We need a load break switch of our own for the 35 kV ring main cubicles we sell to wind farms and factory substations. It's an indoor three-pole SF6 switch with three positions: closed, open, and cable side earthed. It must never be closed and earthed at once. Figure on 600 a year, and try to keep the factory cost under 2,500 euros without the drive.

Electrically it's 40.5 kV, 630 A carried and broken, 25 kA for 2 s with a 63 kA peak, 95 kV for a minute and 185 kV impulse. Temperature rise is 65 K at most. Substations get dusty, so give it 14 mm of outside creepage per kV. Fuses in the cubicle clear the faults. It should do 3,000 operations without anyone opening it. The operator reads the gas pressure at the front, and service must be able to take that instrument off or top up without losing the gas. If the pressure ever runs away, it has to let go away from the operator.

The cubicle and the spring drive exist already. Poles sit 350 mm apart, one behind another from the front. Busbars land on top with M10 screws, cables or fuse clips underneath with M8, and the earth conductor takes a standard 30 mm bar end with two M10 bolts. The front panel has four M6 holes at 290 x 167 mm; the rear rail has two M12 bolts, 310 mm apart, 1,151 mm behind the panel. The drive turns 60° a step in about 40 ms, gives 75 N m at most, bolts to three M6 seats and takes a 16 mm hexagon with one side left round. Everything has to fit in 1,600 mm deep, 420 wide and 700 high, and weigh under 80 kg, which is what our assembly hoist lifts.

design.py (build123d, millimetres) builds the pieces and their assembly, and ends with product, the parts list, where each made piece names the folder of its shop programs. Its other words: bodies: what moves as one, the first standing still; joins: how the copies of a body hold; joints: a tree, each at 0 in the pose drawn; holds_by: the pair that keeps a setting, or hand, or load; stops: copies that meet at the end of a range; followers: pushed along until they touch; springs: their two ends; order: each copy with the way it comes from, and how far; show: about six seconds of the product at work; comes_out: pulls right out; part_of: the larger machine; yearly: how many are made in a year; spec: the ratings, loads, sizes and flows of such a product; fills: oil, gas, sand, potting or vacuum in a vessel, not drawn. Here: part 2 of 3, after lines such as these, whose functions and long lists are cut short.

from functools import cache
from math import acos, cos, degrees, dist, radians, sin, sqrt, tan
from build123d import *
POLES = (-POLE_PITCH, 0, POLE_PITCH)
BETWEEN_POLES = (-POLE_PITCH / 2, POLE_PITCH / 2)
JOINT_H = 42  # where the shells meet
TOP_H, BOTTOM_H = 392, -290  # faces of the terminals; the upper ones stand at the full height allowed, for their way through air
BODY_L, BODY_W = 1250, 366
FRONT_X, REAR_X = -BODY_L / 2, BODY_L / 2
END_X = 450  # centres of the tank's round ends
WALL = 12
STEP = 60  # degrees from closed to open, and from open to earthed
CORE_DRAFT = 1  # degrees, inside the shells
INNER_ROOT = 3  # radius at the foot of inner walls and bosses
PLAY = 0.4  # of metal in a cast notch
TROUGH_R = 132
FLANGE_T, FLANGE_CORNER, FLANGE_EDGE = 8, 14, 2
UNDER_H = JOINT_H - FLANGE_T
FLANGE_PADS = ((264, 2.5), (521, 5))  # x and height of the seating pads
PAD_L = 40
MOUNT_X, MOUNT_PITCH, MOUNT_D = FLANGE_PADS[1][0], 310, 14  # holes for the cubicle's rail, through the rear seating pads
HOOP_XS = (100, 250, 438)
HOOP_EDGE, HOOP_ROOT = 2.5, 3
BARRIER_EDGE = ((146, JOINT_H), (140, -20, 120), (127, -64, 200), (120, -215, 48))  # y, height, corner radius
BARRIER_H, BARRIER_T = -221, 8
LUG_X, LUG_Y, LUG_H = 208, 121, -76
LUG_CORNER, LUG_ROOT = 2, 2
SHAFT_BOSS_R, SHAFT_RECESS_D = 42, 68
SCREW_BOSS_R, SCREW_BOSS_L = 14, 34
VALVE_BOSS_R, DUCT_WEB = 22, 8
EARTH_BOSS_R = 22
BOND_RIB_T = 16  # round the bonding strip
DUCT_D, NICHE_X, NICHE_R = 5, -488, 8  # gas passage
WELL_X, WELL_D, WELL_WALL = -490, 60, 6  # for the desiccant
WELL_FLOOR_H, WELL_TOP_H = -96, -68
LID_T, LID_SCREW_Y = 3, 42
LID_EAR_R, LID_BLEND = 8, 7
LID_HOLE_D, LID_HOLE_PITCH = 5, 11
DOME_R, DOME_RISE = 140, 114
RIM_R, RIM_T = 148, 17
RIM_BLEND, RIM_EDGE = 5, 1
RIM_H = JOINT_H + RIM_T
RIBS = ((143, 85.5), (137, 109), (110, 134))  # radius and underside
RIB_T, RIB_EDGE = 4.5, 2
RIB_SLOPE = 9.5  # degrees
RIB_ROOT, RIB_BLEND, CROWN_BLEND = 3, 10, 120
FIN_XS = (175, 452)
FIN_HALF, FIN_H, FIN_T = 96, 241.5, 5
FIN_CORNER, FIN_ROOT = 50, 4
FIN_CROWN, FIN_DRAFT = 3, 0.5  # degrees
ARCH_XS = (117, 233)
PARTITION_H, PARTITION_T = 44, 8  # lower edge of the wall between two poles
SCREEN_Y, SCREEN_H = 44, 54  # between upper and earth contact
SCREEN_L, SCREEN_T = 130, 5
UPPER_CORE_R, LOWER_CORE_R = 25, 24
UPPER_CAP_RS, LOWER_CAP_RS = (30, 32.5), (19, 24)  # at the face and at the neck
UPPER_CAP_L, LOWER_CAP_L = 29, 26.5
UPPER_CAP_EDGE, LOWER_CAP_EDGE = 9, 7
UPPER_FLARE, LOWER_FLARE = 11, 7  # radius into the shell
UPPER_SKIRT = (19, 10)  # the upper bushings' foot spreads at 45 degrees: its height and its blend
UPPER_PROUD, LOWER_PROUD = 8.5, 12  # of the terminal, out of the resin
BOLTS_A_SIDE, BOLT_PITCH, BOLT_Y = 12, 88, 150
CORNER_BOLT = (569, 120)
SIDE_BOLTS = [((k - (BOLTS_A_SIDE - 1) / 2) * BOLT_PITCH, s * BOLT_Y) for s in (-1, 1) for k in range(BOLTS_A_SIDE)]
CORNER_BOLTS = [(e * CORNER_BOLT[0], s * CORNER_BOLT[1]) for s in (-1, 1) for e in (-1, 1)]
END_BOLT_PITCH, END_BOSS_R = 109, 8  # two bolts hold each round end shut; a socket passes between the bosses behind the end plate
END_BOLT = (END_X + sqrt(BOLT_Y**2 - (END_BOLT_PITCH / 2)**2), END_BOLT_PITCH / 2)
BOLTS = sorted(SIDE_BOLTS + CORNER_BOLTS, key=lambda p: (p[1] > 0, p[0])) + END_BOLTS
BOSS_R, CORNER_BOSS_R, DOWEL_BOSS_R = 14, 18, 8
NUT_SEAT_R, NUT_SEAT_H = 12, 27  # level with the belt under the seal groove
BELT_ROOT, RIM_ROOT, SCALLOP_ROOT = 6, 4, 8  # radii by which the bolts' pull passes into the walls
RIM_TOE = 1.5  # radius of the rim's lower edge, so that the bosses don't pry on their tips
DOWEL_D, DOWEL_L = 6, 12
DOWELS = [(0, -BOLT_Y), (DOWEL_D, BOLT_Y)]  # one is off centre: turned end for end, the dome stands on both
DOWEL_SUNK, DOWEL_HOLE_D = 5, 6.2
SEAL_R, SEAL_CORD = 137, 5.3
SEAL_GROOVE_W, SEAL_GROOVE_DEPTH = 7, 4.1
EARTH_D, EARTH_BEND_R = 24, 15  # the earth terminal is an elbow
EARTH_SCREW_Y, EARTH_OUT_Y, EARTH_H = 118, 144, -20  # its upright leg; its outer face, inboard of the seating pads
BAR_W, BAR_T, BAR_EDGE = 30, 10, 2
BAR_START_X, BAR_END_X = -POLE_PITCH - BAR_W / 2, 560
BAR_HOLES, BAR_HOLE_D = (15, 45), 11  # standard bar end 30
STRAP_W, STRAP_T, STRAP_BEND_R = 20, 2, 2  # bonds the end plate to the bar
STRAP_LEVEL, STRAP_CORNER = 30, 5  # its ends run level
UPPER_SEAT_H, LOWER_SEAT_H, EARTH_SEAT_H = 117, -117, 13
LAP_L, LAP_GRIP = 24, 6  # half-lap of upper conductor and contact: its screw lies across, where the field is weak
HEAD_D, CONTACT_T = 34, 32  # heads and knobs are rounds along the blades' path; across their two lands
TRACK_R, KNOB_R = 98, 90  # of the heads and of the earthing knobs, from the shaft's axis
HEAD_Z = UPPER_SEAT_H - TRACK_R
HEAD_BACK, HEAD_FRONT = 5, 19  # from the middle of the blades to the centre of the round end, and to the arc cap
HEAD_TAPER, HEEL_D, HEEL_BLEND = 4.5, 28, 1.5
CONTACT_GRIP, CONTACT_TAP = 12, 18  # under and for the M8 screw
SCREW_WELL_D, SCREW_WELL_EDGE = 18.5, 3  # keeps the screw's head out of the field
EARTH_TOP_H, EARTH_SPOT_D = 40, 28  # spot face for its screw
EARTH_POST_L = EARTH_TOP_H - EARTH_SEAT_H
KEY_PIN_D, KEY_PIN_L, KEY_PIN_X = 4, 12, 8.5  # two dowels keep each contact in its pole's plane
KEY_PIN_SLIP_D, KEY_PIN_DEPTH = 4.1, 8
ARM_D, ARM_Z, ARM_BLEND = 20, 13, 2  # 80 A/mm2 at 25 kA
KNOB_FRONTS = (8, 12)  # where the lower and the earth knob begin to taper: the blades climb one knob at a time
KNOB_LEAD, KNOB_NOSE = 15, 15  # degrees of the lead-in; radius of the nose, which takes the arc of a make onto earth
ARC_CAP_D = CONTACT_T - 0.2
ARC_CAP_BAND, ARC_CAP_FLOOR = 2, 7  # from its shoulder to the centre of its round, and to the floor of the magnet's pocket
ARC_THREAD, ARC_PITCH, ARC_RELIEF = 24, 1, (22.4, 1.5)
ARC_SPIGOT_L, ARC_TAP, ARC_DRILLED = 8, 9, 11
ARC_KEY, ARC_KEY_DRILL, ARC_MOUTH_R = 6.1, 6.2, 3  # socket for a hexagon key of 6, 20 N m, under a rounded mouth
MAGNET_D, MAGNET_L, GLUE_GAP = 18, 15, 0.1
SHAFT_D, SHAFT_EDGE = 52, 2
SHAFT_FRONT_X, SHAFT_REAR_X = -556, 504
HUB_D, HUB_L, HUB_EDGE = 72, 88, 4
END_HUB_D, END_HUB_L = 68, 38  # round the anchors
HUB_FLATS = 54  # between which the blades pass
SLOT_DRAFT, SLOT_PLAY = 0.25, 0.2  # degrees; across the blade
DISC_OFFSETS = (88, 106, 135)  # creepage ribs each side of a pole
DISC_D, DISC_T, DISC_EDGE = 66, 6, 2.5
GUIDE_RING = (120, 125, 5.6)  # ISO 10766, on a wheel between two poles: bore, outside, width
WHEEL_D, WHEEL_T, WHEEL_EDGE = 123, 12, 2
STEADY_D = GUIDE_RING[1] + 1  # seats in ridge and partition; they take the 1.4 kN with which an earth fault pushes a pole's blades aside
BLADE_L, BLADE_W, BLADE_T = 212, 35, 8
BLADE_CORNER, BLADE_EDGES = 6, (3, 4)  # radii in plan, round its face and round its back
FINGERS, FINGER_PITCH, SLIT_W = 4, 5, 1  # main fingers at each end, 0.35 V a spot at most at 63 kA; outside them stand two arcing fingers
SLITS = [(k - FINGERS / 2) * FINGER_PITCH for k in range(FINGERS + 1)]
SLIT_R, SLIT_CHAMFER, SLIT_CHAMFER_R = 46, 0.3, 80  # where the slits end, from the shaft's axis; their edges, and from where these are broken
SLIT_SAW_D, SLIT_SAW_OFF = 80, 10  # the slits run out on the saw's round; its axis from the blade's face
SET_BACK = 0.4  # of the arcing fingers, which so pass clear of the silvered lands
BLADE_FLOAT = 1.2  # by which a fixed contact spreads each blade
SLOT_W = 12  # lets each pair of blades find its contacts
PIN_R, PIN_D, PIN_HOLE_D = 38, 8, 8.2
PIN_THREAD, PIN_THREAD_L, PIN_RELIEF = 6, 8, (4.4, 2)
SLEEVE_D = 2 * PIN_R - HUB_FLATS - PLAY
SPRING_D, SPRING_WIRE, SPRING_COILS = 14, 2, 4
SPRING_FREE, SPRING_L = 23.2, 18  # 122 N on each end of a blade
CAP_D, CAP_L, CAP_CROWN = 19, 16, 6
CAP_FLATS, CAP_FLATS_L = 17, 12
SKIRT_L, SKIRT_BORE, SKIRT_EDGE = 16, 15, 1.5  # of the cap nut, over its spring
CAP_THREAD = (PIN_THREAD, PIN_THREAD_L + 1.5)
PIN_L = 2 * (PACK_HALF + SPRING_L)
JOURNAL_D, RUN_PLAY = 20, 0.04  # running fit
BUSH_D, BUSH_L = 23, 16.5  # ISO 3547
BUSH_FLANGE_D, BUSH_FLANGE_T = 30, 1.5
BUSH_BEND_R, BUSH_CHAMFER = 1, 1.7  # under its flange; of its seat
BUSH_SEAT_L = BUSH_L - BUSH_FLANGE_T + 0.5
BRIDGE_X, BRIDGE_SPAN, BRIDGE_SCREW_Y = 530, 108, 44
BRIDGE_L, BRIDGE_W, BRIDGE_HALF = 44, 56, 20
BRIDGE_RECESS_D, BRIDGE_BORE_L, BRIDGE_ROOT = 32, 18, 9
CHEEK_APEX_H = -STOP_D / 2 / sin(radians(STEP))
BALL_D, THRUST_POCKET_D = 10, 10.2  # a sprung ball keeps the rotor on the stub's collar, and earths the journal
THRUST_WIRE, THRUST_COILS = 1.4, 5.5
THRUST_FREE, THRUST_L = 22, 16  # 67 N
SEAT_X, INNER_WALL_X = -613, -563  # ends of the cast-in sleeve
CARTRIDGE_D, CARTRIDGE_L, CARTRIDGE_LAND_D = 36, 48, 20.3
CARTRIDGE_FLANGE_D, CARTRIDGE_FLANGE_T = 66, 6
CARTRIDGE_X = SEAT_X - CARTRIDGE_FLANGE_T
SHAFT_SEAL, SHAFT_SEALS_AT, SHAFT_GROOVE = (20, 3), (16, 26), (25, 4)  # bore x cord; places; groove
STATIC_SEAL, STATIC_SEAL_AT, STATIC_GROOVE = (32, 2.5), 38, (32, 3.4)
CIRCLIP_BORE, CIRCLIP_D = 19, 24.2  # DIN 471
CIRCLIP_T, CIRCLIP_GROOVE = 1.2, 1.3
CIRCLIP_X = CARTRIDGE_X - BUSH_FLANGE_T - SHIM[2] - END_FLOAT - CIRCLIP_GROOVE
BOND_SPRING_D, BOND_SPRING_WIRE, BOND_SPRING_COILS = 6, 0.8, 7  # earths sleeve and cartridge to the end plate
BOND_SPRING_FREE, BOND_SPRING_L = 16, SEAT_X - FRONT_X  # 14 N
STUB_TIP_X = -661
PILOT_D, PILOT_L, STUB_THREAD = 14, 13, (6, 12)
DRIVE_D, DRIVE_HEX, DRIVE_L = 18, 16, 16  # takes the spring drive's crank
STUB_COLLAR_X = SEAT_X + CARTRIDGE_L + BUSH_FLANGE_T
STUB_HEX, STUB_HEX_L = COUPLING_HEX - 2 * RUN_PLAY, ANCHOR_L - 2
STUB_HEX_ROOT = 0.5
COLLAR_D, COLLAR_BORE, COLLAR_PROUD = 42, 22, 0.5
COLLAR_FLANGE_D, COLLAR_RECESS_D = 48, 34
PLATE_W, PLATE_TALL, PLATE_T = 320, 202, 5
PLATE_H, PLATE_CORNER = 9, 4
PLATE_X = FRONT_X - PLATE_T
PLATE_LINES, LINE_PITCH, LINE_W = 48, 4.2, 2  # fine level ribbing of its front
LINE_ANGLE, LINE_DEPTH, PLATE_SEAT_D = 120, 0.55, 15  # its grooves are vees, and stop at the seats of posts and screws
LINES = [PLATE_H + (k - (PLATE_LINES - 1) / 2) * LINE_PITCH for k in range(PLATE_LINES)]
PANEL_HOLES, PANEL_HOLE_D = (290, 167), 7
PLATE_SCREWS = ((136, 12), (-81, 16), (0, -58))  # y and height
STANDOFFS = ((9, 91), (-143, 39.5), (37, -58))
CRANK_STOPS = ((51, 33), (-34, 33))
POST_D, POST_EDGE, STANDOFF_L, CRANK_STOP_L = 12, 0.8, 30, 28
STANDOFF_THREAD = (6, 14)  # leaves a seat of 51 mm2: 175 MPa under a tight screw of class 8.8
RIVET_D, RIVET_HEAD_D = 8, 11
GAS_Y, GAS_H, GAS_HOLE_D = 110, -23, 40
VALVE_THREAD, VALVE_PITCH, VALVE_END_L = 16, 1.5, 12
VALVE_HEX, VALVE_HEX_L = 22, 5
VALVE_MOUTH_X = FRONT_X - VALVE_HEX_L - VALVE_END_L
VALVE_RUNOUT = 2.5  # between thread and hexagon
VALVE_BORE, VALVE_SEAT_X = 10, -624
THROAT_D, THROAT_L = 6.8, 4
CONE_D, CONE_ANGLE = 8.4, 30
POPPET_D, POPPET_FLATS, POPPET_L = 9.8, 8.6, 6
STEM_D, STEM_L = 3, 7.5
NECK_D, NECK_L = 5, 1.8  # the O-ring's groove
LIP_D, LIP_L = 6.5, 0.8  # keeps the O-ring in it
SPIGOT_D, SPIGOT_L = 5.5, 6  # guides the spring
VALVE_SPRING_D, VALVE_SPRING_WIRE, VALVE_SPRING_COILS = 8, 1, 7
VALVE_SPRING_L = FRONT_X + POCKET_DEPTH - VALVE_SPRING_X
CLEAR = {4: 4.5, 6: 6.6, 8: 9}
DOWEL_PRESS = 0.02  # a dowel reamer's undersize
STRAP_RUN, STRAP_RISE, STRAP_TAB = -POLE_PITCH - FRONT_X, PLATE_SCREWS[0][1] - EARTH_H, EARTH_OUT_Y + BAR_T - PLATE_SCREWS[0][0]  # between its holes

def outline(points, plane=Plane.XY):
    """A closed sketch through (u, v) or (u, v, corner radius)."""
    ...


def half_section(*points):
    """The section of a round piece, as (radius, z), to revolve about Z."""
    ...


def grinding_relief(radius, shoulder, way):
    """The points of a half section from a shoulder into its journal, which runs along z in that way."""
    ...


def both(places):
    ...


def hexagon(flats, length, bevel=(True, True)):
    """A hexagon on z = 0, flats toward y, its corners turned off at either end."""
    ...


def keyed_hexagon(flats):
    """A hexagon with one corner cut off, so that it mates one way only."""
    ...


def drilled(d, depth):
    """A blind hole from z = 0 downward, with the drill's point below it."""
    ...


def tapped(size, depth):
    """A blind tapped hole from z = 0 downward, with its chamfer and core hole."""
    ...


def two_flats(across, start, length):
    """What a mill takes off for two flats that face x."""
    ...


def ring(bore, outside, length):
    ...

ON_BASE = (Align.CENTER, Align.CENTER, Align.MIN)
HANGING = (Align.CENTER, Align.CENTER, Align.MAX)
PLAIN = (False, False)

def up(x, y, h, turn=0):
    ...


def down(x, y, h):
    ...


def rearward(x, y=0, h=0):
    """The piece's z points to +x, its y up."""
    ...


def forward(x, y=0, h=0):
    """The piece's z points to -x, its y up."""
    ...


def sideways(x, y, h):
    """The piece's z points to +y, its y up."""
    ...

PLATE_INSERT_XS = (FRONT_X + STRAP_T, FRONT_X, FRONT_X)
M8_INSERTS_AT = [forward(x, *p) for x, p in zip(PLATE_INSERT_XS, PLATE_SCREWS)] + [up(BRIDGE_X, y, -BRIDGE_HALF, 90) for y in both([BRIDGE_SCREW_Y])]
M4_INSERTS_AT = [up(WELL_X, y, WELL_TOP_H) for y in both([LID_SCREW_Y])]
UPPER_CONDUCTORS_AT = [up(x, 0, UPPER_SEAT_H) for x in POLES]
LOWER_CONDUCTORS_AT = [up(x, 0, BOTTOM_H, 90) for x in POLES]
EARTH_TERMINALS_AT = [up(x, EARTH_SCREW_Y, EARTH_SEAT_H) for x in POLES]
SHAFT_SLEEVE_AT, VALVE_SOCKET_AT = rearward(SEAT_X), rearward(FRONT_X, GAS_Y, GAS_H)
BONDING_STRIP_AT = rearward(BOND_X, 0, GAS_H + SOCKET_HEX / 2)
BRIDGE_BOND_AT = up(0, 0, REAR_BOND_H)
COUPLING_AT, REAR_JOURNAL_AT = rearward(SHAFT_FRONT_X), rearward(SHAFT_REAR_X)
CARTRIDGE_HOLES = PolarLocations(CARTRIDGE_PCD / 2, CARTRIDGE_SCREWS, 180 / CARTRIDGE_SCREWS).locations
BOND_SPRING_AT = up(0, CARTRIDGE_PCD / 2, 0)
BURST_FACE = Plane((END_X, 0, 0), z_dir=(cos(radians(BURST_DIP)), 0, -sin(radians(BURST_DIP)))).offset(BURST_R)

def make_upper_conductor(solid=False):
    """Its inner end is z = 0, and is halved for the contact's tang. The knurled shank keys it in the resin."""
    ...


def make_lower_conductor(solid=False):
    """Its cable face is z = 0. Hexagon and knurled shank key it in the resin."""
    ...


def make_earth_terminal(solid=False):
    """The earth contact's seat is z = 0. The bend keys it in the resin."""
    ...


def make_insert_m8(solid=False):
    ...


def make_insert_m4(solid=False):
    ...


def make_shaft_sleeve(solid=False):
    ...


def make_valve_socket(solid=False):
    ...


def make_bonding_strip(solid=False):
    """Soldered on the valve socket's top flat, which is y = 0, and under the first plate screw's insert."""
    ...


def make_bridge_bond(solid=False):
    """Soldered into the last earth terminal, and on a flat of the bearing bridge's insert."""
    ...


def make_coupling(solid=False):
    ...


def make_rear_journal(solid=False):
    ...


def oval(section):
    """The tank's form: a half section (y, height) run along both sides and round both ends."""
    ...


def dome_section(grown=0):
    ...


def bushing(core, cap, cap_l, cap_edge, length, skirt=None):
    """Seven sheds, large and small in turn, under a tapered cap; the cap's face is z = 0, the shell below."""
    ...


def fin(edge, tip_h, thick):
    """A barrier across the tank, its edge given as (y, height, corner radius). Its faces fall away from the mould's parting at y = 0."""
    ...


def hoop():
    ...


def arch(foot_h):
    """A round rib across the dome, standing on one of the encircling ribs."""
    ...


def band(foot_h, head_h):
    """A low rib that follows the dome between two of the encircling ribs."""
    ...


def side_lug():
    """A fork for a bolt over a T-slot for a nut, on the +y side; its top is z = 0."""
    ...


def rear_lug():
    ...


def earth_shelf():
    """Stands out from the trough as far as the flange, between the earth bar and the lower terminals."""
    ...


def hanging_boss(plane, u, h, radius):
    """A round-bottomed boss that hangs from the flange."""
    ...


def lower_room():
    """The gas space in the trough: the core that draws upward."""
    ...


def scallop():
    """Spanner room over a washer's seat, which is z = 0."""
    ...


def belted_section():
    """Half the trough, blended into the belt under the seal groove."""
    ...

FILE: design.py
def trough():
    """The outside below the flange; hoops, barriers, lugs and bushings blend into it."""
    with BuildPart() as part:
        add(oval(belted_section()))
        split(bisect_by=BURST_FACE, keep=Keep.BOTTOM)
        barrier = fin(BARRIER_EDGE, BARRIER_H, BARRIER_T)
        add([up(x, 0, 0) * hoop() for x in both(HOOP_XS)] + [up(x, 0, 0) * barrier for x in BETWEEN_POLES])
        fillet([e for e in part.edges(Select.NEW) if e.center().Z < UNDER_H], HOOP_ROOT)
        add([rear_lug()] + [up(x, 0, LUG_H, turn) * side_lug() for x in both([LUG_X]) for turn in (0, 180)])
        fillet(part.edges(Select.NEW), LUG_ROOT)
        with Locations(*[down(x, 0, BOTTOM_H + LOWER_PROUD) for x in POLES]):
            add(bushing(LOWER_CORE_R, LOWER_CAP_RS, LOWER_CAP_L, LOWER_CAP_EDGE, -BOTTOM_H - LOWER_PROUD - TROUGH_R + WALL))
        fillet(part.edges(Select.NEW), LOWER_FLARE)
        with Locations(*[down(x, y, NUT_SEAT_H) for x, y in SIDE_BOLTS]):
            add(scallop(), mode=Mode.SUBTRACT)
    return part.part


def lower_flange():
    """The flange, with the bosses that hang from it."""
    front, reach = Plane.YZ.offset(FRONT_X), -FRONT_X - END_X
    with BuildPart() as part:
        with BuildSketch(Plane.XY.offset(UNDER_H)):
            RectangleRounded(BODY_L, BODY_W, FLANGE_CORNER)
        extrude(amount=FLANGE_T)
        fillet(part.faces().sort_by(Axis.Z)[-1].edges(), FLANGE_EDGE)
        for x, tall in FLANGE_PADS:
            with Locations((-x, 0, UNDER_H), (x, 0, UNDER_H)):
                Box(PAD_L, BODY_W, tall, align=HANGING)
        with BuildSketch(Plane.XY.offset(NUT_SEAT_H)):  # seats of the nuts
            with Locations(*[(x, y * (1 - NUT_SEAT_R / BOLT_Y)) for x, y in SIDE_BOLTS]):
                SlotCenterToCenter(2 * NUT_SEAT_R, 2 * NUT_SEAT_R, rotation=90)
            with Locations(*[(x, 0) for x in both(CORNER_BOLT[:1])]):
                SlotCenterToCenter(2 * CORNER_BOLT[1], 2 * NUT_SEAT_R, rotation=90)
            RectangleRounded(2 * (END_BOLT[0] + NUT_SEAT_R), 2 * (END_BOLT[1] + NUT_SEAT_R), NUT_SEAT_R)
        extrude(amount=UNDER_H - NUT_SEAT_H)
        # Bosses behind the end plate
        extrude(hanging_boss(front, 0, 0, SHAFT_BOSS_R), amount=reach)
        for x, (y, h) in zip(PLATE_INSERT_XS, PLATE_SCREWS):
            extrude(hanging_boss(Plane.YZ.offset(x), y, h, SCREW_BOSS_R), amount=SCREW_BOSS_L if y > TROUGH_R else reach)
        with Locations(VALVE_SOCKET_AT):
            Cylinder(VALVE_BOSS_R, reach, align=ON_BASE)
        extrude(hanging_boss(front, GAS_Y - DUCT_WEB, GAS_H, DUCT_WEB / 2), amount=reach)
        with BuildSketch(Plane.YZ.offset(PLATE_INSERT_XS[0])):
            SlotCenterPoint((Vector(GAS_Y, GAS_H) + Vector(PLATE_SCREWS[0])) / 2, PLATE_SCREWS[0], BOND_RIB_T)
        extrude(amount=SCREW_BOSS_L)
        for x in POLES:  # bosses of the earth terminals
            extrude(hanging_boss(Plane.XZ.offset(1 - EARTH_OUT_Y), x, EARTH_H, EARTH_BOSS_R), amount=EARTH_OUT_Y - EARTH_SCREW_Y)
        with Locations(rearward(FRONT_X)):
            Cylinder(SHAFT_RECESS_D / 2, SEAT_X - FRONT_X, align=ON_BASE, mode=Mode.SUBTRACT)
    return part.part


@cache
def make_lower_shell():
    with BuildPart() as part:
        add(lower_flange())
        add([trough(), earth_shelf()])
        add(lower_room(), mode=Mode.SUBTRACT)
        with BuildSketch(Plane.XY.offset(JOINT_H)):
            with Locations(*BOLTS):
                Circle(CLEAR[6] / 2)
            with Locations(*[(MOUNT_X, y) for y in both([MOUNT_PITCH / 2])]):
                Circle(MOUNT_D / 2)
        extrude(amount=NUT_SEAT_H - JOINT_H, mode=Mode.SUBTRACT)
        with Locations(*[(x, y, JOINT_H) for x, y in DOWELS]):
            Cylinder(DOWEL_HOLE_D / 2, DOWEL_SUNK, align=HANGING, mode=Mode.SUBTRACT)
        with BuildSketch(Plane.XY.offset(JOINT_H)):  # seal groove
            SlotCenterToCenter(2 * END_X, 2 * SEAL_R + SEAL_GROOVE_W)
            SlotCenterToCenter(2 * END_X, 2 * SEAL_R - SEAL_GROOVE_W, mode=Mode.SUBTRACT)
        extrude(amount=-SEAL_GROOVE_DEPTH, mode=Mode.SUBTRACT)
        with Locations(VALVE_SOCKET_AT):  # gas passage
            Cylinder(DUCT_D / 2, NICHE_X - FRONT_X, align=ON_BASE, mode=Mode.SUBTRACT)
        add([place * make(solid=True) for make, places in LOWER_SHELL_INSERTS for place in places], mode=Mode.SUBTRACT)
    return part.part


def hanging_wall(length, thick, edge_h):
    """A wall along x that hangs in the dome: thinnest at its lower edge, and rounded there."""
    with BuildPart() as part:
        with BuildSketch(Plane.XY.offset(edge_h)):
            SlotOverall(length, thick)
        extrude(amount=JOINT_H + DOME_RISE - edge_h, taper=-CORE_DRAFT)
        fillet(part.faces().sort_by(Axis.Z)[0].edges(), thick / 2 - 0.5)
    return part.part


def upper_room():
    """The gas space in the dome: the core that draws downward."""
    with BuildPart() as partition:  # with the upper seat of the shaft's wheel
        add(hanging_wall(2 * DOME_R, PARTITION_T, PARTITION_H))
        Cylinder(STEADY_D / 2, 2 * PARTITION_T, rotation=(90, 0, 0), mode=Mode.SUBTRACT)
    screen = hanging_wall(SCREEN_L, SCREEN_T, SCREEN_H)
    with BuildPart() as part:
        add(oval(dome_section(-WALL)))
        with Locations(*[up(x, 0, 0, 90) for x in BETWEEN_POLES]):
            add(partition.part, mode=Mode.SUBTRACT)
        fillet(part.edges(Select.NEW), INNER_ROOT)
        with Locations(*[(x, SCREEN_Y, 0) for x in POLES]):
            add(screen, mode=Mode.SUBTRACT)
        fillet(part.edges(Select.NEW), INNER_ROOT)
    return part.part


def ribbed_section():
    """Half the dome with its three ribs, blended into it above and below, and the root of its rim."""
    with BuildSketch() as sketch:
        add(dome_section())
        for r, h in RIBS:
            inner = r / 2 - WALL
            crest = h + RIB_T + (r - inner) * tan(radians(RIB_SLOPE))
            add(outline([(0, h), (r, h, RIB_EDGE), (r, h + RIB_T, RIB_EDGE), (inner, crest), (0, crest)]))
        roots = sketch.edges().filter_by(GeomType.ELLIPSE).vertices().sort_by(Axis.Y)[1:-1]
        for corners, radius in ((roots[::2], RIB_ROOT), (roots[1:-1:2], RIB_BLEND), (roots[-1:], CROWN_BLEND)):
            fillet([sketch.vertices().sort_by_distance(corner)[0] for corner in corners], radius)
        with Locations((0, JOINT_H)):
            Rectangle(DOME_R + RIM_ROOT, RIM_T, align=(Align.MIN, Align.MIN))
        fillet(sketch.vertices().sort_by_distance((DOME_R - WALL, RIM_H))[0], RIM_ROOT)
    return sketch.sketch


def upper_rim():
    """The scalloped flange, with a boss for each bolt and dowel."""
    with BuildPart() as part:
        with BuildSketch(Plane.XY.offset(JOINT_H)):
            SlotCenterToCenter(2 * END_X, 2 * RIM_R)
            for places, r in ((SIDE_BOLTS, BOSS_R), (CORNER_BOLTS, CORNER_BOSS_R), (DOWELS, DOWEL_BOSS_R)):
                with Locations(*[(x, y / 2) for x, y in places]):
                    SlotCenterToCenter(places[-1][1], 2 * r, rotation=90)
            RectangleRounded(2 * (END_BOLT[0] + END_BOSS_R), 2 * (END_BOLT[1] + END_BOSS_R), END_BOSS_R)
            offset(amount=RIM_BLEND)  # out and in again blends the bosses into the rim
            offset(amount=-RIM_BLEND)
            with Locations(*BOLTS):
                Circle(CLEAR[6] / 2, mode=Mode.SUBTRACT)
        extrude(amount=RIM_T)
        fillet(part.faces().sort_by(Axis.Z)[-1].outer_wire().edges(), RIM_EDGE)
        fillet(part.faces().sort_by(Axis.Z)[0].outer_wire().edges(), RIM_TOE)
        with Locations(*[(x, y, JOINT_H) for x, y in DOWELS]):
            Cylinder(DOWEL_HOLE_D / 2, DOWEL_L - DOWEL_SUNK + 0.5, align=ON_BASE, mode=Mode.SUBTRACT)
    return part.part


@cache
def make_upper_shell():
    (_, low_rib), (_, middle_rib), (_, top_rib) = RIBS
    fin_edge = ((FIN_HALF, top_rib + 1), (FIN_HALF, FIN_H - FIN_HALF * tan(radians(FIN_CROWN)), FIN_CORNER))
    with BuildPart() as part:
        add(oval(ribbed_section()))
        with Locations(*[(x, 0, 0) for x in both(FIN_XS)]):
            add(fin(fin_edge, FIN_H, FIN_T))
        fillet(part.edges(Select.NEW), FIN_ROOT)
        with Locations(*[(x, 0, 0) for x in both(ARCH_XS)]):
            add(arch(middle_rib + 1))
        roots = part.edges(Select.NEW)
        fillet([e for e in roots if e.center().Z > top_rib + RIB_T], FIN_ROOT)
        fillet([e for e in roots if e.center().Z < top_rib + RIB_T], RIB_ROOT)
        with Locations(*[(x, 0, 0) for x in BETWEEN_POLES]):
            add(band(low_rib + 1, top_rib + 1))
        fillet(part.edges(Select.NEW), RIB_ROOT)
        with Locations(*[(x, 0, TOP_H - UPPER_PROUD) for x in POLES]):
            add(bushing(UPPER_CORE_R, UPPER_CAP_RS, UPPER_CAP_L, UPPER_CAP_EDGE, TOP_H - UPPER_PROUD - JOINT_H - DOME_RISE + WALL, UPPER_SKIRT))
        fillet(part.edges(Select.NEW), UPPER_FLARE)
        with Locations(*[(x, y, RIM_H) for x, y in SIDE_BOLTS]):
            add(scallop(), mode=Mode.SUBTRACT)
        add(upper_rim())
        add(upper_room(), mode=Mode.SUBTRACT)
        with Locations(*UPPER_CONDUCTORS_AT):
            add(make_upper_conductor(solid=True), mode=Mode.SUBTRACT)
    return part.part


@cache
def make_main_shaft():
    r, end, front, rear = SHAFT_D / 2, END_HUB_D / 2, SHAFT_FRONT_X + END_HUB_L, SHAFT_REAR_X - END_HUB_L
    hubs = [(x, HUB_L, HUB_D, HUB_EDGE) for x in POLES]
    wheels = [(x, WHEEL_T, WHEEL_D, WHEEL_EDGE) for x in BETWEEN_POLES]
    discs = [(x + d, DISC_T, DISC_D, DISC_EDGE) for x in POLES for d in both(DISC_OFFSETS) if x + d < rear]
    points = [(SHAFT_FRONT_X, 0), (SHAFT_FRONT_X, end, SHAFT_EDGE), (front, end, HUB_EDGE), (front, r, INNER_ROOT)]
    for x, length, d, edge in sorted(hubs + wheels + discs):
        points += [(x - length / 2, r, edge), (x - length / 2, d / 2, edge), (x + length / 2, d / 2, edge), (x + length / 2, r, edge)]
    points += [(rear, r, INNER_ROOT), (rear, end, HUB_EDGE), (SHAFT_REAR_X, end, SHAFT_EDGE), (SHAFT_REAR_X, 0)]
    with BuildPart() as part:
        revolve(outline(points), Axis.X)
        with Locations(*[way(x, 0, h) for x in POLES for way, h in ((up, HUB_FLATS / 2), (down, -HUB_FLATS / 2))]):  # the blades' sleeves lie on these flats
            Box(HUB_L + 4 * HUB_EDGE, HUB_D, HUB_D, align=ON_BASE, mode=Mode.SUBTRACT)
        with Locations(*[rearward(x - (GUIDE_RING[2] + SLOT_PLAY) / 2) for x in BETWEEN_POLES]):
            add(ring(GUIDE_RING[0], STEADY_D, GUIDE_RING[2] + SLOT_PLAY), mode=Mode.SUBTRACT)
        with BuildSketch(), Locations(*[(x + d, 0) for x in POLES for d in both([(CONTACT_T + BLADE_T) / 2])]):  # cored slots
            Rectangle(SLOT_W, BLADE_W + SLOT_PLAY)
        extrude(amount=HUB_D / 2, both=True, taper=-SLOT_DRAFT, mode=Mode.SUBTRACT)
        with Locations(COUPLING_AT):
            add(make_coupling(solid=True), mode=Mode.SUBTRACT)
        with Locations(REAR_JOURNAL_AT):
            add(make_rear_journal(solid=True), mode=Mode.SUBTRACT)
    return part.part


LOWER_SHELL_INSERTS = ((make_lower_conductor, LOWER_CONDUCTORS_AT), (make_earth_terminal, EARTH_TERMINALS_AT), (make_insert_m8, M8_INSERTS_AT),
                       (make_insert_m4, M4_INSERTS_AT), (make_shaft_sleeve, [SHAFT_SLEEVE_AT]), (make_valve_socket, [VALVE_SOCKET_AT]),
                       (make_bonding_strip, [BONDING_STRIP_AT]), (make_bridge_bond, [BRIDGE_BOND_AT]))


# ================================================================ contacts
def head_round(stock):
    """A head's round along z: its ball end lies about z = 0, and its front tapers to the arc cap."""
    r, front = HEAD_D / 2, HEAD_BACK + HEAD_FRONT
    with BuildPart() as part:
        with BuildSketch(Plane.XZ):
            with BuildLine():
                CenterArc((0, 0), r, -90, 90)
                Polyline((r, 0), (r, front - HEAD_TAPER), (r - (HEAD_TAPER + stock) * tan(radians(KNOB_LEAD)), front + stock), (0, front + stock), (0, -r))
            make_face()
        revolve(axis=Axis.Z)
    return part.part


def knob(front):
    """An earthing knob: a head that runs out in a lead-in and a round nose."""
    a, length = radians(KNOB_LEAD), HEAD_BACK + front
    taper = (HEAD_D / 2 - KNOB_NOSE * cos(a)) / tan(a)
    centre = length + taper - KNOB_NOSE * sin(a)
    with BuildPart() as part:
        with BuildSketch(Plane.XZ):
            with BuildLine():
                CenterArc((0, 0), HEAD_D / 2, -90, 90)
                Polyline((HEAD_D / 2, 0), (HEAD_D / 2, length), (KNOB_NOSE * cos(a), length + taper))
                CenterArc((0, centre), KNOB_NOSE, KNOB_LEAD, 90 - KNOB_LEAD)
                Line((0, centre + KNOB_NOSE), (0, -HEAD_D / 2))
            make_face()
        revolve(axis=Axis.Z)
    return part.part


def knob_place(turn):
    """The centre of a knob's ball end, where the blades' upper end stands after that turn. Its z faces the coming blades."""
    return Location((0, 0, 0), (turn, 0, 0)) * Plane((0, -HEAD_BACK, KNOB_R), x_dir=(1, 0, 0), z_dir=(0, 1, 0)).location


# From the contacts' seats
LOWER_KNOB_AT = up(0, 0, -LOWER_SEAT_H) * knob_place(2 * STEP)
EARTH_KNOB_AT = up(0, -EARTH_SCREW_Y, -EARTH_SEAT_H) * knob_place(2 * STEP + 180)


def with_arm(base, start, knob_at, front):
    """A straight arm from `start`, which lies in the base, to the ball end of a knob."""
    run = knob_at.position - Vector(start)
    with BuildPart() as part:
        with Locations(Plane(start, x_dir=(1, 0, 0), z_dir=run)):
            Cylinder(ARM_D / 2, run.length, align=ON_BASE, rotation=(0, 0, 90))
        for end in (knob_at * knob(front), base):
            add(end)
            fillet(part.edges(Select.NEW), ARM_BLEND)
    return part.part


def contact_head(foot, stock):
    """The round that the closed blades pinch, on a heel that ends at z = foot. Its front faces +y; the forging has stock on front and heel."""
    with BuildPart() as part:
        with Locations(sideways(0, -HEAD_BACK, HEAD_Z)):
            add(head_round(stock))
        revolve(half_section((0, foot - stock), (HEEL_D / 2, foot - stock), (HEEL_D / 2, HEAD_Z), (0, HEAD_Z)), Axis.Z)
        fillet(part.edges(Select.NEW), HEEL_BLEND)
    return part.part


def upper_forging(stock=0):
    return contact_head(PLAY - LAP_L, stock)


def lower_forging(stock=0):
    return with_arm(contact_head(0, stock), (0, -HEAD_BACK, HEAD_Z), LOWER_KNOB_AT, KNOB_FRONTS[0])


def earth_forging(stock=0):
    with BuildPart() as foot, Locations(up(0, 0, -stock, 90)):
        Cylinder(EARTH_D / 2, ARM_Z + ARM_D + stock, align=ON_BASE)
    return with_arm(foot.part, (0, 0, ARM_Z), EARTH_KNOB_AT, KNOB_FRONTS[1])


def lands():
    """What the mill takes off both sides of a fixed contact."""
    with BuildPart() as part, Locations(rearward(CONTACT_T / 2), forward(-CONTACT_T / 2)):
        Cylinder(2 * TRACK_R, HEAD_D, align=ON_BASE)
    return part.part


def seat_holes():
    """For a contact's screw and dowels."""
    with BuildPart() as part:
        Cylinder(CLEAR[8] / 2, EARTH_POST_L, align=ON_BASE)
        with Locations(*[down(x, 0, 0) for x in both([KEY_PIN_X])]):
            add(drilled(KEY_PIN_D - DOWEL_PRESS, KEY_PIN_DEPTH))
    return part.part


@cache
def make_upper_contact():
    """Its tang laps the conductor, whose end stands on the step, z = 0. The side toward the shaft is unbroken."""
    with BuildPart() as part:
        add(upper_forging())
        add(lands(), mode=Mode.SUBTRACT)
        Box(HEAD_D, 2 * HEAD_D, LAP_L, align=(Align.MAX, Align.CENTER, Align.MAX), mode=Mode.SUBTRACT)
        with Locations(rearward(CONTACT_T / 2, 0, -LAP_L / 2)):
            CounterBoreHole(CLEAR[8] / 2, SCREW_WELL_D / 2, CONTACT_T / 2 - LAP_GRIP)
        with Locations(sideways(0, HEAD_FRONT, HEAD_Z)):  # for the arc cap
            CounterBoreHole((ARC_THREAD - ARC_PITCH) / 2, ARC_THREAD / 2, ARC_TAP, ARC_DRILLED)
    return part.part


@cache
def make_lower_contact():
    """A head for the closed blades, and a raised knob for the earthed ones. Its seat is z = 0."""
    with BuildPart() as part:
        add(lower_forging())
        with Locations((0, 0, CONTACT_GRIP)):
            Cylinder(SCREW_WELL_D / 2, HEAD_D, align=ON_BASE, rotation=(0, 0, 90), mode=Mode.SUBTRACT)
        fillet(part.edges(Select.NEW), SCREW_WELL_EDGE)
        with Locations(sideways(0, HEAD_FRONT, HEAD_Z)):  # for the arc cap
            CounterBoreHole((ARC_THREAD - ARC_PITCH) / 2, ARC_THREAD / 2, ARC_TAP, ARC_DRILLED)
        add([lands(), seat_holes()], mode=Mode.SUBTRACT)
    return part.part


@cache
def make_earth_contact():
    """Its seat is z = 0, and takes 69 A/mm2 at 25 kA."""
    with BuildPart() as part:
        add(earth_forging())
        with Locations((0, 0, EARTH_POST_L)):
            Cylinder(EARTH_SPOT_D / 2, ARM_D, align=ON_BASE, mode=Mode.SUBTRACT)
        add([lands(), seat_holes()], mode=Mode.SUBTRACT)
    return part.part


@cache
def make_arc_cap(socket=True):
    """The nose of a head; its silvered shoulder is z = 0. The arcing fingers meet it first and leave it last, and the magnet in it drives the arc round it."""
    r, thread, relief, bore, key = ARC_CAP_D / 2, ARC_THREAD / 2, ARC_RELIEF[0] / 2, (MAGNET_D + GLUE_GAP) / 2, ARC_KEY_DRILL / 2
    crown = degrees(acos((key + ARC_MOUTH_R) / (r - ARC_MOUTH_R)))
    with BuildPart() as part:
        with BuildSketch(Plane.XZ):
            with BuildLine():
                ball = CenterArc((0, ARC_CAP_BAND), r, 0, crown)
                mouth = JernArc(ball @ 1, ball % 1, ARC_MOUTH_R, 180 - crown)
                Polyline(mouth @ 1, (key, ARC_CAP_FLOOR), (bore, ARC_CAP_FLOOR), (bore, -ARC_SPIGOT_L), (thread - 0.7, -ARC_SPIGOT_L), (thread, 0.7 - ARC_SPIGOT_L),
                         (thread, -ARC_RELIEF[1]), (relief, -ARC_RELIEF[1]), (relief, 0), (r, 0), ball @ 0)
            make_face()
        revolve(axis=Axis.Z)
        if socket:
            add(hexagon(ARC_KEY, ARC_CAP_D, PLAIN), mode=Mode.SUBTRACT)
    return part.part


def slit():
    """What the slitting saw takes out of a blade's end, and the chamfers on which the fingers climb a contact."""
    r, mouth = SLIT_SAW_D / 2, SLIT_W / 2 + SLIT_CHAMFER
    with BuildPart() as part:
        with BuildSketch(Plane.YZ), Locations((SLIT_R + sqrt(r**2 - SLIT_SAW_OFF**2) + r, -SLIT_SAW_OFF)):
            SlotCenterToCenter(2 * r, 2 * r)
        extrude(amount=SLIT_W / 2, both=True)
        extrude(outline([(-mouth, 0), (mouth, 0), (0, mouth)], Plane.XZ.offset(-SLIT_CHAMFER_R)), amount=-r)
    return part.part


@cache
def make_contact_blade():
    """Two of these pinch each fixed contact with their faces, z = 0. Each finger springs on its own, and under a fault the parallel currents pull it tighter."""
    with BuildPart() as part:
        with BuildSketch(Plane.XY.offset(SET_BACK)):
            RectangleRounded(BLADE_W, BLADE_L, BLADE_CORNER)
        extrude(amount=BLADE_T - SET_BACK)
        for side, radius in zip((0, -1), BLADE_EDGES):
            fillet(part.faces().sort_by(Axis.Z)[side].edges(), radius)
        Box(FINGERS * FINGER_PITCH, BLADE_L - BLADE_T, SET_BACK, align=ON_BASE)
        with Locations(*[up(x, 0, 0, turn) for x in SLITS for turn in (0, 180)]):
            add(slit(), mode=Mode.SUBTRACT)
        with Locations((0, PIN_R), (0, -PIN_R)):
            Hole(PIN_HOLE_D / 2)
    return part.part


def make_contact_pin():
    """A stud with a shoulder and a thread at each end; its middle is z = 0."""
    r, thread, relief, shoulder = PIN_D / 2, PIN_THREAD / 2, PIN_RELIEF[0] / 2, PIN_L / 2
    start, end = shoulder + PIN_RELIEF[1], shoulder + PIN_THREAD_L
    with BuildPart() as part:
        revolve(half_section((0, 0), (r, 0), (r, shoulder), (relief, shoulder), (relief, start), (thread, start), (thread, end - 0.7), (thread - 0.7, end), (0, end)), Axis.Z)
        mirror(about=Plane.XY)
    return part.part

def make_cap_nut():
    """A rounded nut that seats on the pin's shoulder, so that the springs' length is set. Its skirt shields the spring's wire from the field."""
    with BuildPart() as part:
        revolve(half_section((0, 0), (SKIRT_BORE / 2, 0), (SKIRT_BORE / 2, -SKIRT_L), (CAP_D / 2, -SKIRT_L, SKIRT_EDGE), (CAP_D / 2, CAP_L, CAP_CROWN), (0, CAP_L)), Axis.Z)
        add(two_flats(CAP_FLATS, CAP_L - CAP_FLATS_L, CAP_FLATS_L), mode=Mode.SUBTRACT)
        with Locations(down(0, 0, 0)):
            add(tapped(*CAP_THREAD), mode=Mode.SUBTRACT)
    return part.part


def make_spacer_sleeve():
    """Keeps the free strips apart, and the pair from sliding through the shaft."""
    return ring(PIN_HOLE_D, SLEEVE_D, CONTACT_T - 2 * BLADE_FLOAT)


def make_contact_spring():
    # The room that the coil takes
    return ring(SPRING_D - 2 * SPRING_WIRE, SPRING_D, SPRING_L)


def make_arc_magnet():
    with BuildPart() as part:
        Cylinder(MAGNET_D / 2, MAGNET_L, align=HANGING)
    return part.part


def make_earth_bar():
    """Joins the three earth terminals. Its origin lies on the middle one."""
    with BuildPart() as part:
        with Locations((BAR_START_X, 0, 0)):
            Box(BAR_END_X - BAR_START_X, BAR_T, BAR_W, align=(Align.MIN, Align.MIN, Align.CENTER))
        fillet(part.edges().filter_by(Axis.X), BAR_EDGE)
        with Locations(*[sideways(x, BAR_T, 0) for x in POLES]):
            Hole(CLEAR[8] / 2, BAR_T)
        with Locations(*[sideways(BAR_END_X - x, BAR_T, 0) for x in BAR_HOLES]):  # standard bar end 30
            Hole(BAR_HOLE_D / 2, BAR_T)
    return part.part


def strap_outline(end):
    """The bonding strap from the side, as (x, rise), from its bolt's end to that x."""
    half, low, high = STRAP_W / 2, -STRAP_LEVEL, STRAP_LEVEL - STRAP_RUN
    return [(half, -half, STRAP_CORNER), (half, half, STRAP_CORNER), (low, half), (high, STRAP_RISE + half), (end, STRAP_RISE + half),
            (end, STRAP_RISE - half), (high, STRAP_RISE - half), (low, -half)]


def make_bonding_strap():
    """Runs from the first earth bolt, which is its origin, up to a screw of the end plate."""
    tip, inner = -STRAP_TAB - STRAP_W / 2, STRAP_T - STRAP_RUN
    with BuildPart() as part:
        extrude(outline([(STRAP_W, 0), (STRAP_W, STRAP_T), (-STRAP_RUN, STRAP_T, STRAP_BEND_R + STRAP_T), (-STRAP_RUN, tip), (inner, tip),
                         (inner, 0, STRAP_BEND_R)]), amount=STRAP_RISE + STRAP_W, both=True)
        extrude(outline(strap_outline(-STRAP_RUN - STRAP_T), Plane.XZ), amount=STRAP_TAB + STRAP_W, both=True, mode=Mode.INTERSECT)
        with Locations(sideways(0, STRAP_T, 0), forward(-STRAP_RUN, -STRAP_TAB, STRAP_RISE)):
            Hole(CLEAR[8] / 2, STRAP_T)
    return part.part


# ================================================================ bearings and shaft seal
def drive_flats():
    """Five flats of a hexagon. The sixth side stays round, so that the drive's crank fits one way only; closed, it faces the earth side"""
    corner = DRIVE_HEX / 2 / cos(radians(30))
    return outline([(DRIVE_HEX, 0), (0, corner), (-DRIVE_HEX / 2, corner / 2), (-DRIVE_HEX / 2, -corner / 2), (0, -corner)])


def make_drive_stub():
    """Its tip is z = 0: pilot, hexagon for the drive's crank, seal track, thrust collar, hexagon for the coupling."""
    pilot, drive, journal, groove, collar = PILOT_D / 2, DRIVE_D / 2, (JOURNAL_D - RUN_PLAY) / 2, CIRCLIP_BORE / 2, BUSH_FLANGE_D / 2
    track, clip, shoulder, back = PILOT_L + DRIVE_L, CIRCLIP_X - STUB_TIP_X, STUB_COLLAR_X - STUB_TIP_X, SHAFT_FRONT_X - STUB_TIP_X
    with BuildPart() as part:
        with Locations((0, 0, back)):
            add(hexagon(STUB_HEX, STUB_HEX_L, (False, True)))
        extrude(keyed_hexagon(STUB_HEX), amount=back + STUB_HEX_L, mode=Mode.INTERSECT)
        with BuildSketch(Plane.XY.offset(PILOT_L)):
            add(drive_flats())
            Circle(drive, mode=Mode.INTERSECT)
        extrude(amount=DRIVE_L)
        revolve(half_section((0, 0), (pilot - 1.5, 0), (pilot, 1.5), (pilot, PILOT_L), (0, PILOT_L)), Axis.Z)
        revolve(half_section((0, track), (drive, track), (journal, track + 2), (journal, clip), (groove, clip), (groove, clip + CIRCLIP_GROOVE),
                             (journal, clip + CIRCLIP_GROOVE), *grinding_relief(journal, shoulder, -1)[::-1], (collar, shoulder), (collar, back), (0, back)), Axis.Z)
        fillet(part.edges().filter_by(GeomType.LINE).filter_by_position(Axis.Z, back - 0.01, back + 0.01).filter_by(Plane.XY), STUB_HEX_ROOT)
        with Locations(down(0, 0, 0)):
            add(tapped(*STUB_THREAD), mode=Mode.SUBTRACT)
    return part.part


def make_seal_cartridge():
    """The back of its flange is z = 0."""
    r, flange, seat, land = (CARTRIDGE_D - RUN_PLAY) / 2, CARTRIDGE_FLANGE_D / 2, BUSH_D / 2, CARTRIDGE_LAND_D / 2
    face, lead = -CARTRIDGE_FLANGE_T, BUSH_CHAMFER
    ramp = 2 * (seat - land)  # leads the O-rings in
    with BuildPart() as part:
        revolve(half_section((seat + lead, face), (flange, face), (flange, 0), (r, 0), (r, CARTRIDGE_L - 2), (r - 1, CARTRIDGE_L), (seat + lead, CARTRIDGE_L),
                             (seat, CARTRIDGE_L - lead), (seat, CARTRIDGE_L - BUSH_SEAT_L), (land, CARTRIDGE_L - BUSH_SEAT_L - ramp / 2),
                             (land, face + BUSH_SEAT_L + ramp), (seat, face + BUSH_SEAT_L), (seat, face + lead)), Axis.Z)
        with Locations(*[(0, 0, z) for z in SHAFT_SEALS_AT]):
            Cylinder(SHAFT_GROOVE[0] / 2, SHAFT_GROOVE[1], mode=Mode.SUBTRACT)
        with Locations((0, 0, STATIC_SEAL_AT - STATIC_GROOVE[1] / 2)):
            add(ring(STATIC_GROOVE[0], CARTRIDGE_D, STATIC_GROOVE[1]), mode=Mode.SUBTRACT)
        with Locations(*CARTRIDGE_HOLES):
            Hole(CLEAR[4] / 2)
        with Locations(BOND_SPRING_AT):
            Hole(CLEAR[BOND_SPRING_D] / 2)
    return part.part


def make_bonding_spring():
    # The room that the coil takes
    return ring(BOND_SPRING_D - 2 * BOND_SPRING_WIRE, BOND_SPRING_D, BOND_SPRING_L)


def make_collar():
    """Covers the circlip and centres the end plate. Its back is z = 0."""
    step, length = CARTRIDGE_X - FRONT_X, CARTRIDGE_X - PLATE_X + COLLAR_PROUD
    with BuildPart() as part:
        revolve(half_section((COLLAR_RECESS_D / 2, 0), (COLLAR_FLANGE_D / 2, 0), (COLLAR_FLANGE_D / 2, step), (COLLAR_D / 2, step), (COLLAR_D / 2, length),
                             (COLLAR_BORE / 2, length), (COLLAR_BORE / 2, step - 1), (COLLAR_RECESS_D / 2, step - 1)), Axis.Z)
        chamfer(part.faces().sort_by(Axis.Z)[-1].edges(), 0.4)
    return part.part


def make_bearing_bridge():
    """Carries the rear bush; the stop pin swings between its two cheeks. The bush's flange lies on x = 0."""
    ear, side = CONTACT_GRIP - BRIDGE_HALF, BRIDGE_W / 2
    rise = CHEEK_APEX_H + BRIDGE_W / tan(radians(STEP))
    with BuildPart() as part:
        extrude(outline([(-BRIDGE_SPAN / 2, -BRIDGE_HALF), (BRIDGE_SPAN / 2, -BRIDGE_HALF), (BRIDGE_SPAN / 2, ear, 2), (side, ear, BRIDGE_ROOT), (side, BRIDGE_HALF, 4),
                         (-side, BRIDGE_HALF, 4), (-side, ear, BRIDGE_ROOT), (-BRIDGE_SPAN / 2, ear, 2)], Plane.YZ), amount=BRIDGE_L / 2, both=True)
        extrude(outline([(0, CHEEK_APEX_H), (BRIDGE_W, rise), (-BRIDGE_W, rise)], Plane.YZ), amount=BRIDGE_L, dir=(-1, 0, 0), mode=Mode.SUBTRACT)
        with Locations(forward(-BRIDGE_L / 2)):
            CounterBoreHole(BUSH_D / 2, BRIDGE_RECESS_D / 2, BRIDGE_L / 2, BRIDGE_L / 2 + BRIDGE_BORE_L)
        with Locations(rearward(0)):  # clears the bend under the bush's flange
            Cone(BUSH_D / 2 + BUSH_CHAMFER, BUSH_D / 2, BUSH_CHAMFER, align=ON_BASE, mode=Mode.SUBTRACT)
        with Locations(*[(0, y, 0) for y in both([BRIDGE_SCREW_Y])]):
            Hole(CLEAR[8] / 2)
    return part.part


def make_flanged_bush():
    bore, r, flange, end = JOURNAL_D / 2, BUSH_D / 2, BUSH_FLANGE_D / 2, BUSH_L - BUSH_FLANGE_T
    with BuildPart() as part:
        revolve(half_section((bore, -BUSH_FLANGE_T, BUSH_BEND_R + BUSH_FLANGE_T), (flange, -BUSH_FLANGE_T), (flange, 0), (r, 0, BUSH_BEND_R), (r, end), (bore, end)), Axis.Z)
    return part.part


def make_thrust_spring():
    # The room that the coil takes
    return ring(BALL_D - 2 * THRUST_WIRE, BALL_D, THRUST_L)


def make_thrust_ball():
    with BuildPart() as part:
        Sphere(BALL_D / 2)
    return part.part


def split_ring(bore, outside, thick, gap):
    with BuildPart() as part:
        add(ring(bore, outside, thick))
        Box(gap, outside, thick, align=(Align.CENTER, Align.MIN, Align.MIN), mode=Mode.SUBTRACT)
    return part.part


def make_guide_ring():
    """Runs clear of its seats until a fault current bends the shaft."""
    return split_ring(*GUIDE_RING, 4)


def make_circlip():
    # Without its eyes for the pliers
    return split_ring(CIRCLIP_BORE, CIRCLIP_D, CIRCLIP_T, 2)


def make_flange_seal():
    with BuildPart() as part:
        with BuildSketch(Plane.YZ), Locations((SEAL_R, 0), (-SEAL_R, 0)):
            Circle(SEAL_CORD / 2)
        extrude(amount=END_X, both=True)
        for end in (-1, 1):
            with BuildSketch(Plane.YZ.offset(end * END_X)), Locations((-end * SEAL_R, 0)):
                Circle(SEAL_CORD / 2)
            revolve(axis=Axis((end * END_X, 0, 0), (0, 0, 1)), revolution_arc=180)
    return part.part


# ================================================================ desiccant
def lid_outline():
    with BuildSketch() as sketch:
        Circle(WELL_D / 2 + WELL_WALL)
        SlotCenterToCenter(2 * LID_SCREW_Y, 2 * LID_EAR_R, rotation=90)
        fillet([v for v in sketch.vertices() if WELL_D / 2 < abs(v.Y) < LID_SCREW_Y - 1], LID_BLEND)
    return sketch.sketch


def make_desiccant_lid():
    with BuildPart() as part:
        extrude(lid_outline(), amount=LID_T)
        for k in (1, 2):
            with PolarLocations(k * LID_HOLE_PITCH, 6 * k):
                Hole(LID_HOLE_D / 2)
        with Locations((0, LID_SCREW_Y), (0, -LID_SCREW_Y)):
            Hole(CLEAR[4] / 2)
    return part.part


def make_desiccant_pack():
    with BuildPart() as part:
        Cylinder((WELL_D - PLAY) / 2, WELL_TOP_H - WELL_FLOOR_H, align=ON_BASE)
        fillet(part.edges().filter_by(GeomType.CIRCLE), 5)
    return part.part


# ================================================================ end plate
def groove_runs(h):
    """From where to where the plate's groove at that height runs, between the seats of posts and screws."""
    r = PLATE_SEAT_D / 2
    seats = [y + d for y, seat_h in PLATE_SCREWS + STANDOFFS + CRANK_STOPS if abs(seat_h - h) < r for d in both([sqrt(r**2 - (seat_h - h) ** 2)])]
    ends = sorted(seats + both([PLATE_W / 2 + LINE_W]))
    return list(zip(ends[::2], ends[1::2]))


def make_end_plate(ribbed=True):
    """Its front is z = 0, its origin on the shaft's axis."""
    with BuildPart() as part:
        with BuildSketch():
            with Locations((0, PLATE_H)):
                RectangleRounded(PLATE_W, PLATE_TALL, PLATE_CORNER)
                with GridLocations(*PANEL_HOLES, 2, 2):
                    Circle(PANEL_HOLE_D / 2, mode=Mode.SUBTRACT)
            Circle((COLLAR_D + PLAY) / 2, mode=Mode.SUBTRACT)
            with Locations((GAS_Y, GAS_H)):
                Circle(GAS_HOLE_D / 2, mode=Mode.SUBTRACT)
            with Locations(*PLATE_SCREWS):
                Circle(CLEAR[8] / 2, mode=Mode.SUBTRACT)
        extrude(amount=PLATE_T)
        with Locations(*[(y, h, PLATE_T) for y, h in STANDOFFS + CRANK_STOPS]):
            CounterSinkHole(RIVET_D / 2, RIVET_HEAD_D / 2, counter_sink_angle=90)
        if ribbed:
            with BuildSketch():
                for h in LINES:
                    for start, end in groove_runs(h):
                        SlotCenterPoint(((start + end) / 2, h), (end, h), LINE_W)
            extrude(amount=LINE_DEPTH, taper=LINE_ANGLE / 2, mode=Mode.SUBTRACT)
    return part.part


def post(length):
    """Its spigot is riveted flush into the back of the plate."""
    r, spigot, head = POST_D / 2, RIVET_D / 2, RIVET_HEAD_D / 2
    with BuildPart() as part:
        revolve(half_section((0, -PLATE_T), (head, -PLATE_T), (spigot, head - spigot - PLATE_T), (spigot, 0), (r, 0), (r, length, POST_EDGE), (0, length)), Axis.Z)
    return part.part


def make_crank_stop():
    return post(CRANK_STOP_L)


def make_standoff():
    with BuildPart() as part:
        add(post(STANDOFF_L))
        with Locations((0, 0, STANDOFF_L)):  # seat of the drive, ISO M6
            add(tapped(*STANDOFF_THREAD), mode=Mode.SUBTRACT)
    return part.part


# ================================================================ gas valve and gauge
def make_valve_body():
    """The back of its hexagon is z = 0; the nipple enters at -z, the poppet at +z."""
    r, relief, mouth, seat = VALVE_THREAD / 2, VALVE_THREAD / 2 - 1.1, VALVE_MOUTH_X - FRONT_X, VALVE_SEAT_X - FRONT_X
    bore, throat, neck = VALVE_BORE / 2, THROAT_D / 2, -VALVE_HEX_L - VALVE_RUNOUT
    cone = (CONE_D / 2 - throat) / tan(radians(CONE_ANGLE))
    with BuildPart() as part:
        revolve(half_section((0, mouth), (r - 1, mouth), (r, mouth + 1), (r, neck), (relief, neck), (relief, 0), (r, 0),
                             (r, VALVE_END_L - 1), (r - 1, VALVE_END_L), (0, VALVE_END_L)), Axis.Z)
        with Locations(up(0, 0, -VALVE_HEX_L, 30)):
            add(hexagon(VALVE_HEX, VALVE_HEX_L, (True, False)))
        revolve(half_section((0, mouth), (bore + 0.5, mouth), (bore, mouth + 1.2), (bore, seat - THROAT_L), (throat, seat - THROAT_L), (throat, seat - cone),
                             (CONE_D / 2, seat), (bore, seat), (bore, VALVE_END_L), (0, VALVE_END_L)), Axis.Z, mode=Mode.SUBTRACT)
    return part.part


def make_poppet():
    """The face of its head, which stops round the seat, is z = 0. Gas passes the head's flats."""
    stem, lip, neck, head, nose = STEM_D / 2, LIP_D / 2, NECK_D / 2, POPPET_D / 2, -NECK_L - LIP_L
    with BuildPart() as part:
        revolve(half_section((0, -STEM_L), (stem, -STEM_L), (stem, nose), (lip, nose), (lip, -NECK_L), (neck, -NECK_L), (neck, 0), (head, 0), (head, POPPET_L),
                             (SPIGOT_D / 2, POPPET_L), (SPIGOT_D / 2, POPPET_L + SPIGOT_L), (0, POPPET_L + SPIGOT_L)), Axis.Z)
        add(two_flats(POPPET_FLATS, 0, POPPET_L), mode=Mode.SUBTRACT)
    return part.part


def make_valve_spring():
    # The room that the coil takes
    return ring(VALVE_SPRING_D - 2 * VALVE_SPRING_WIRE, VALVE_SPRING_D, VALVE_SPRING_L)
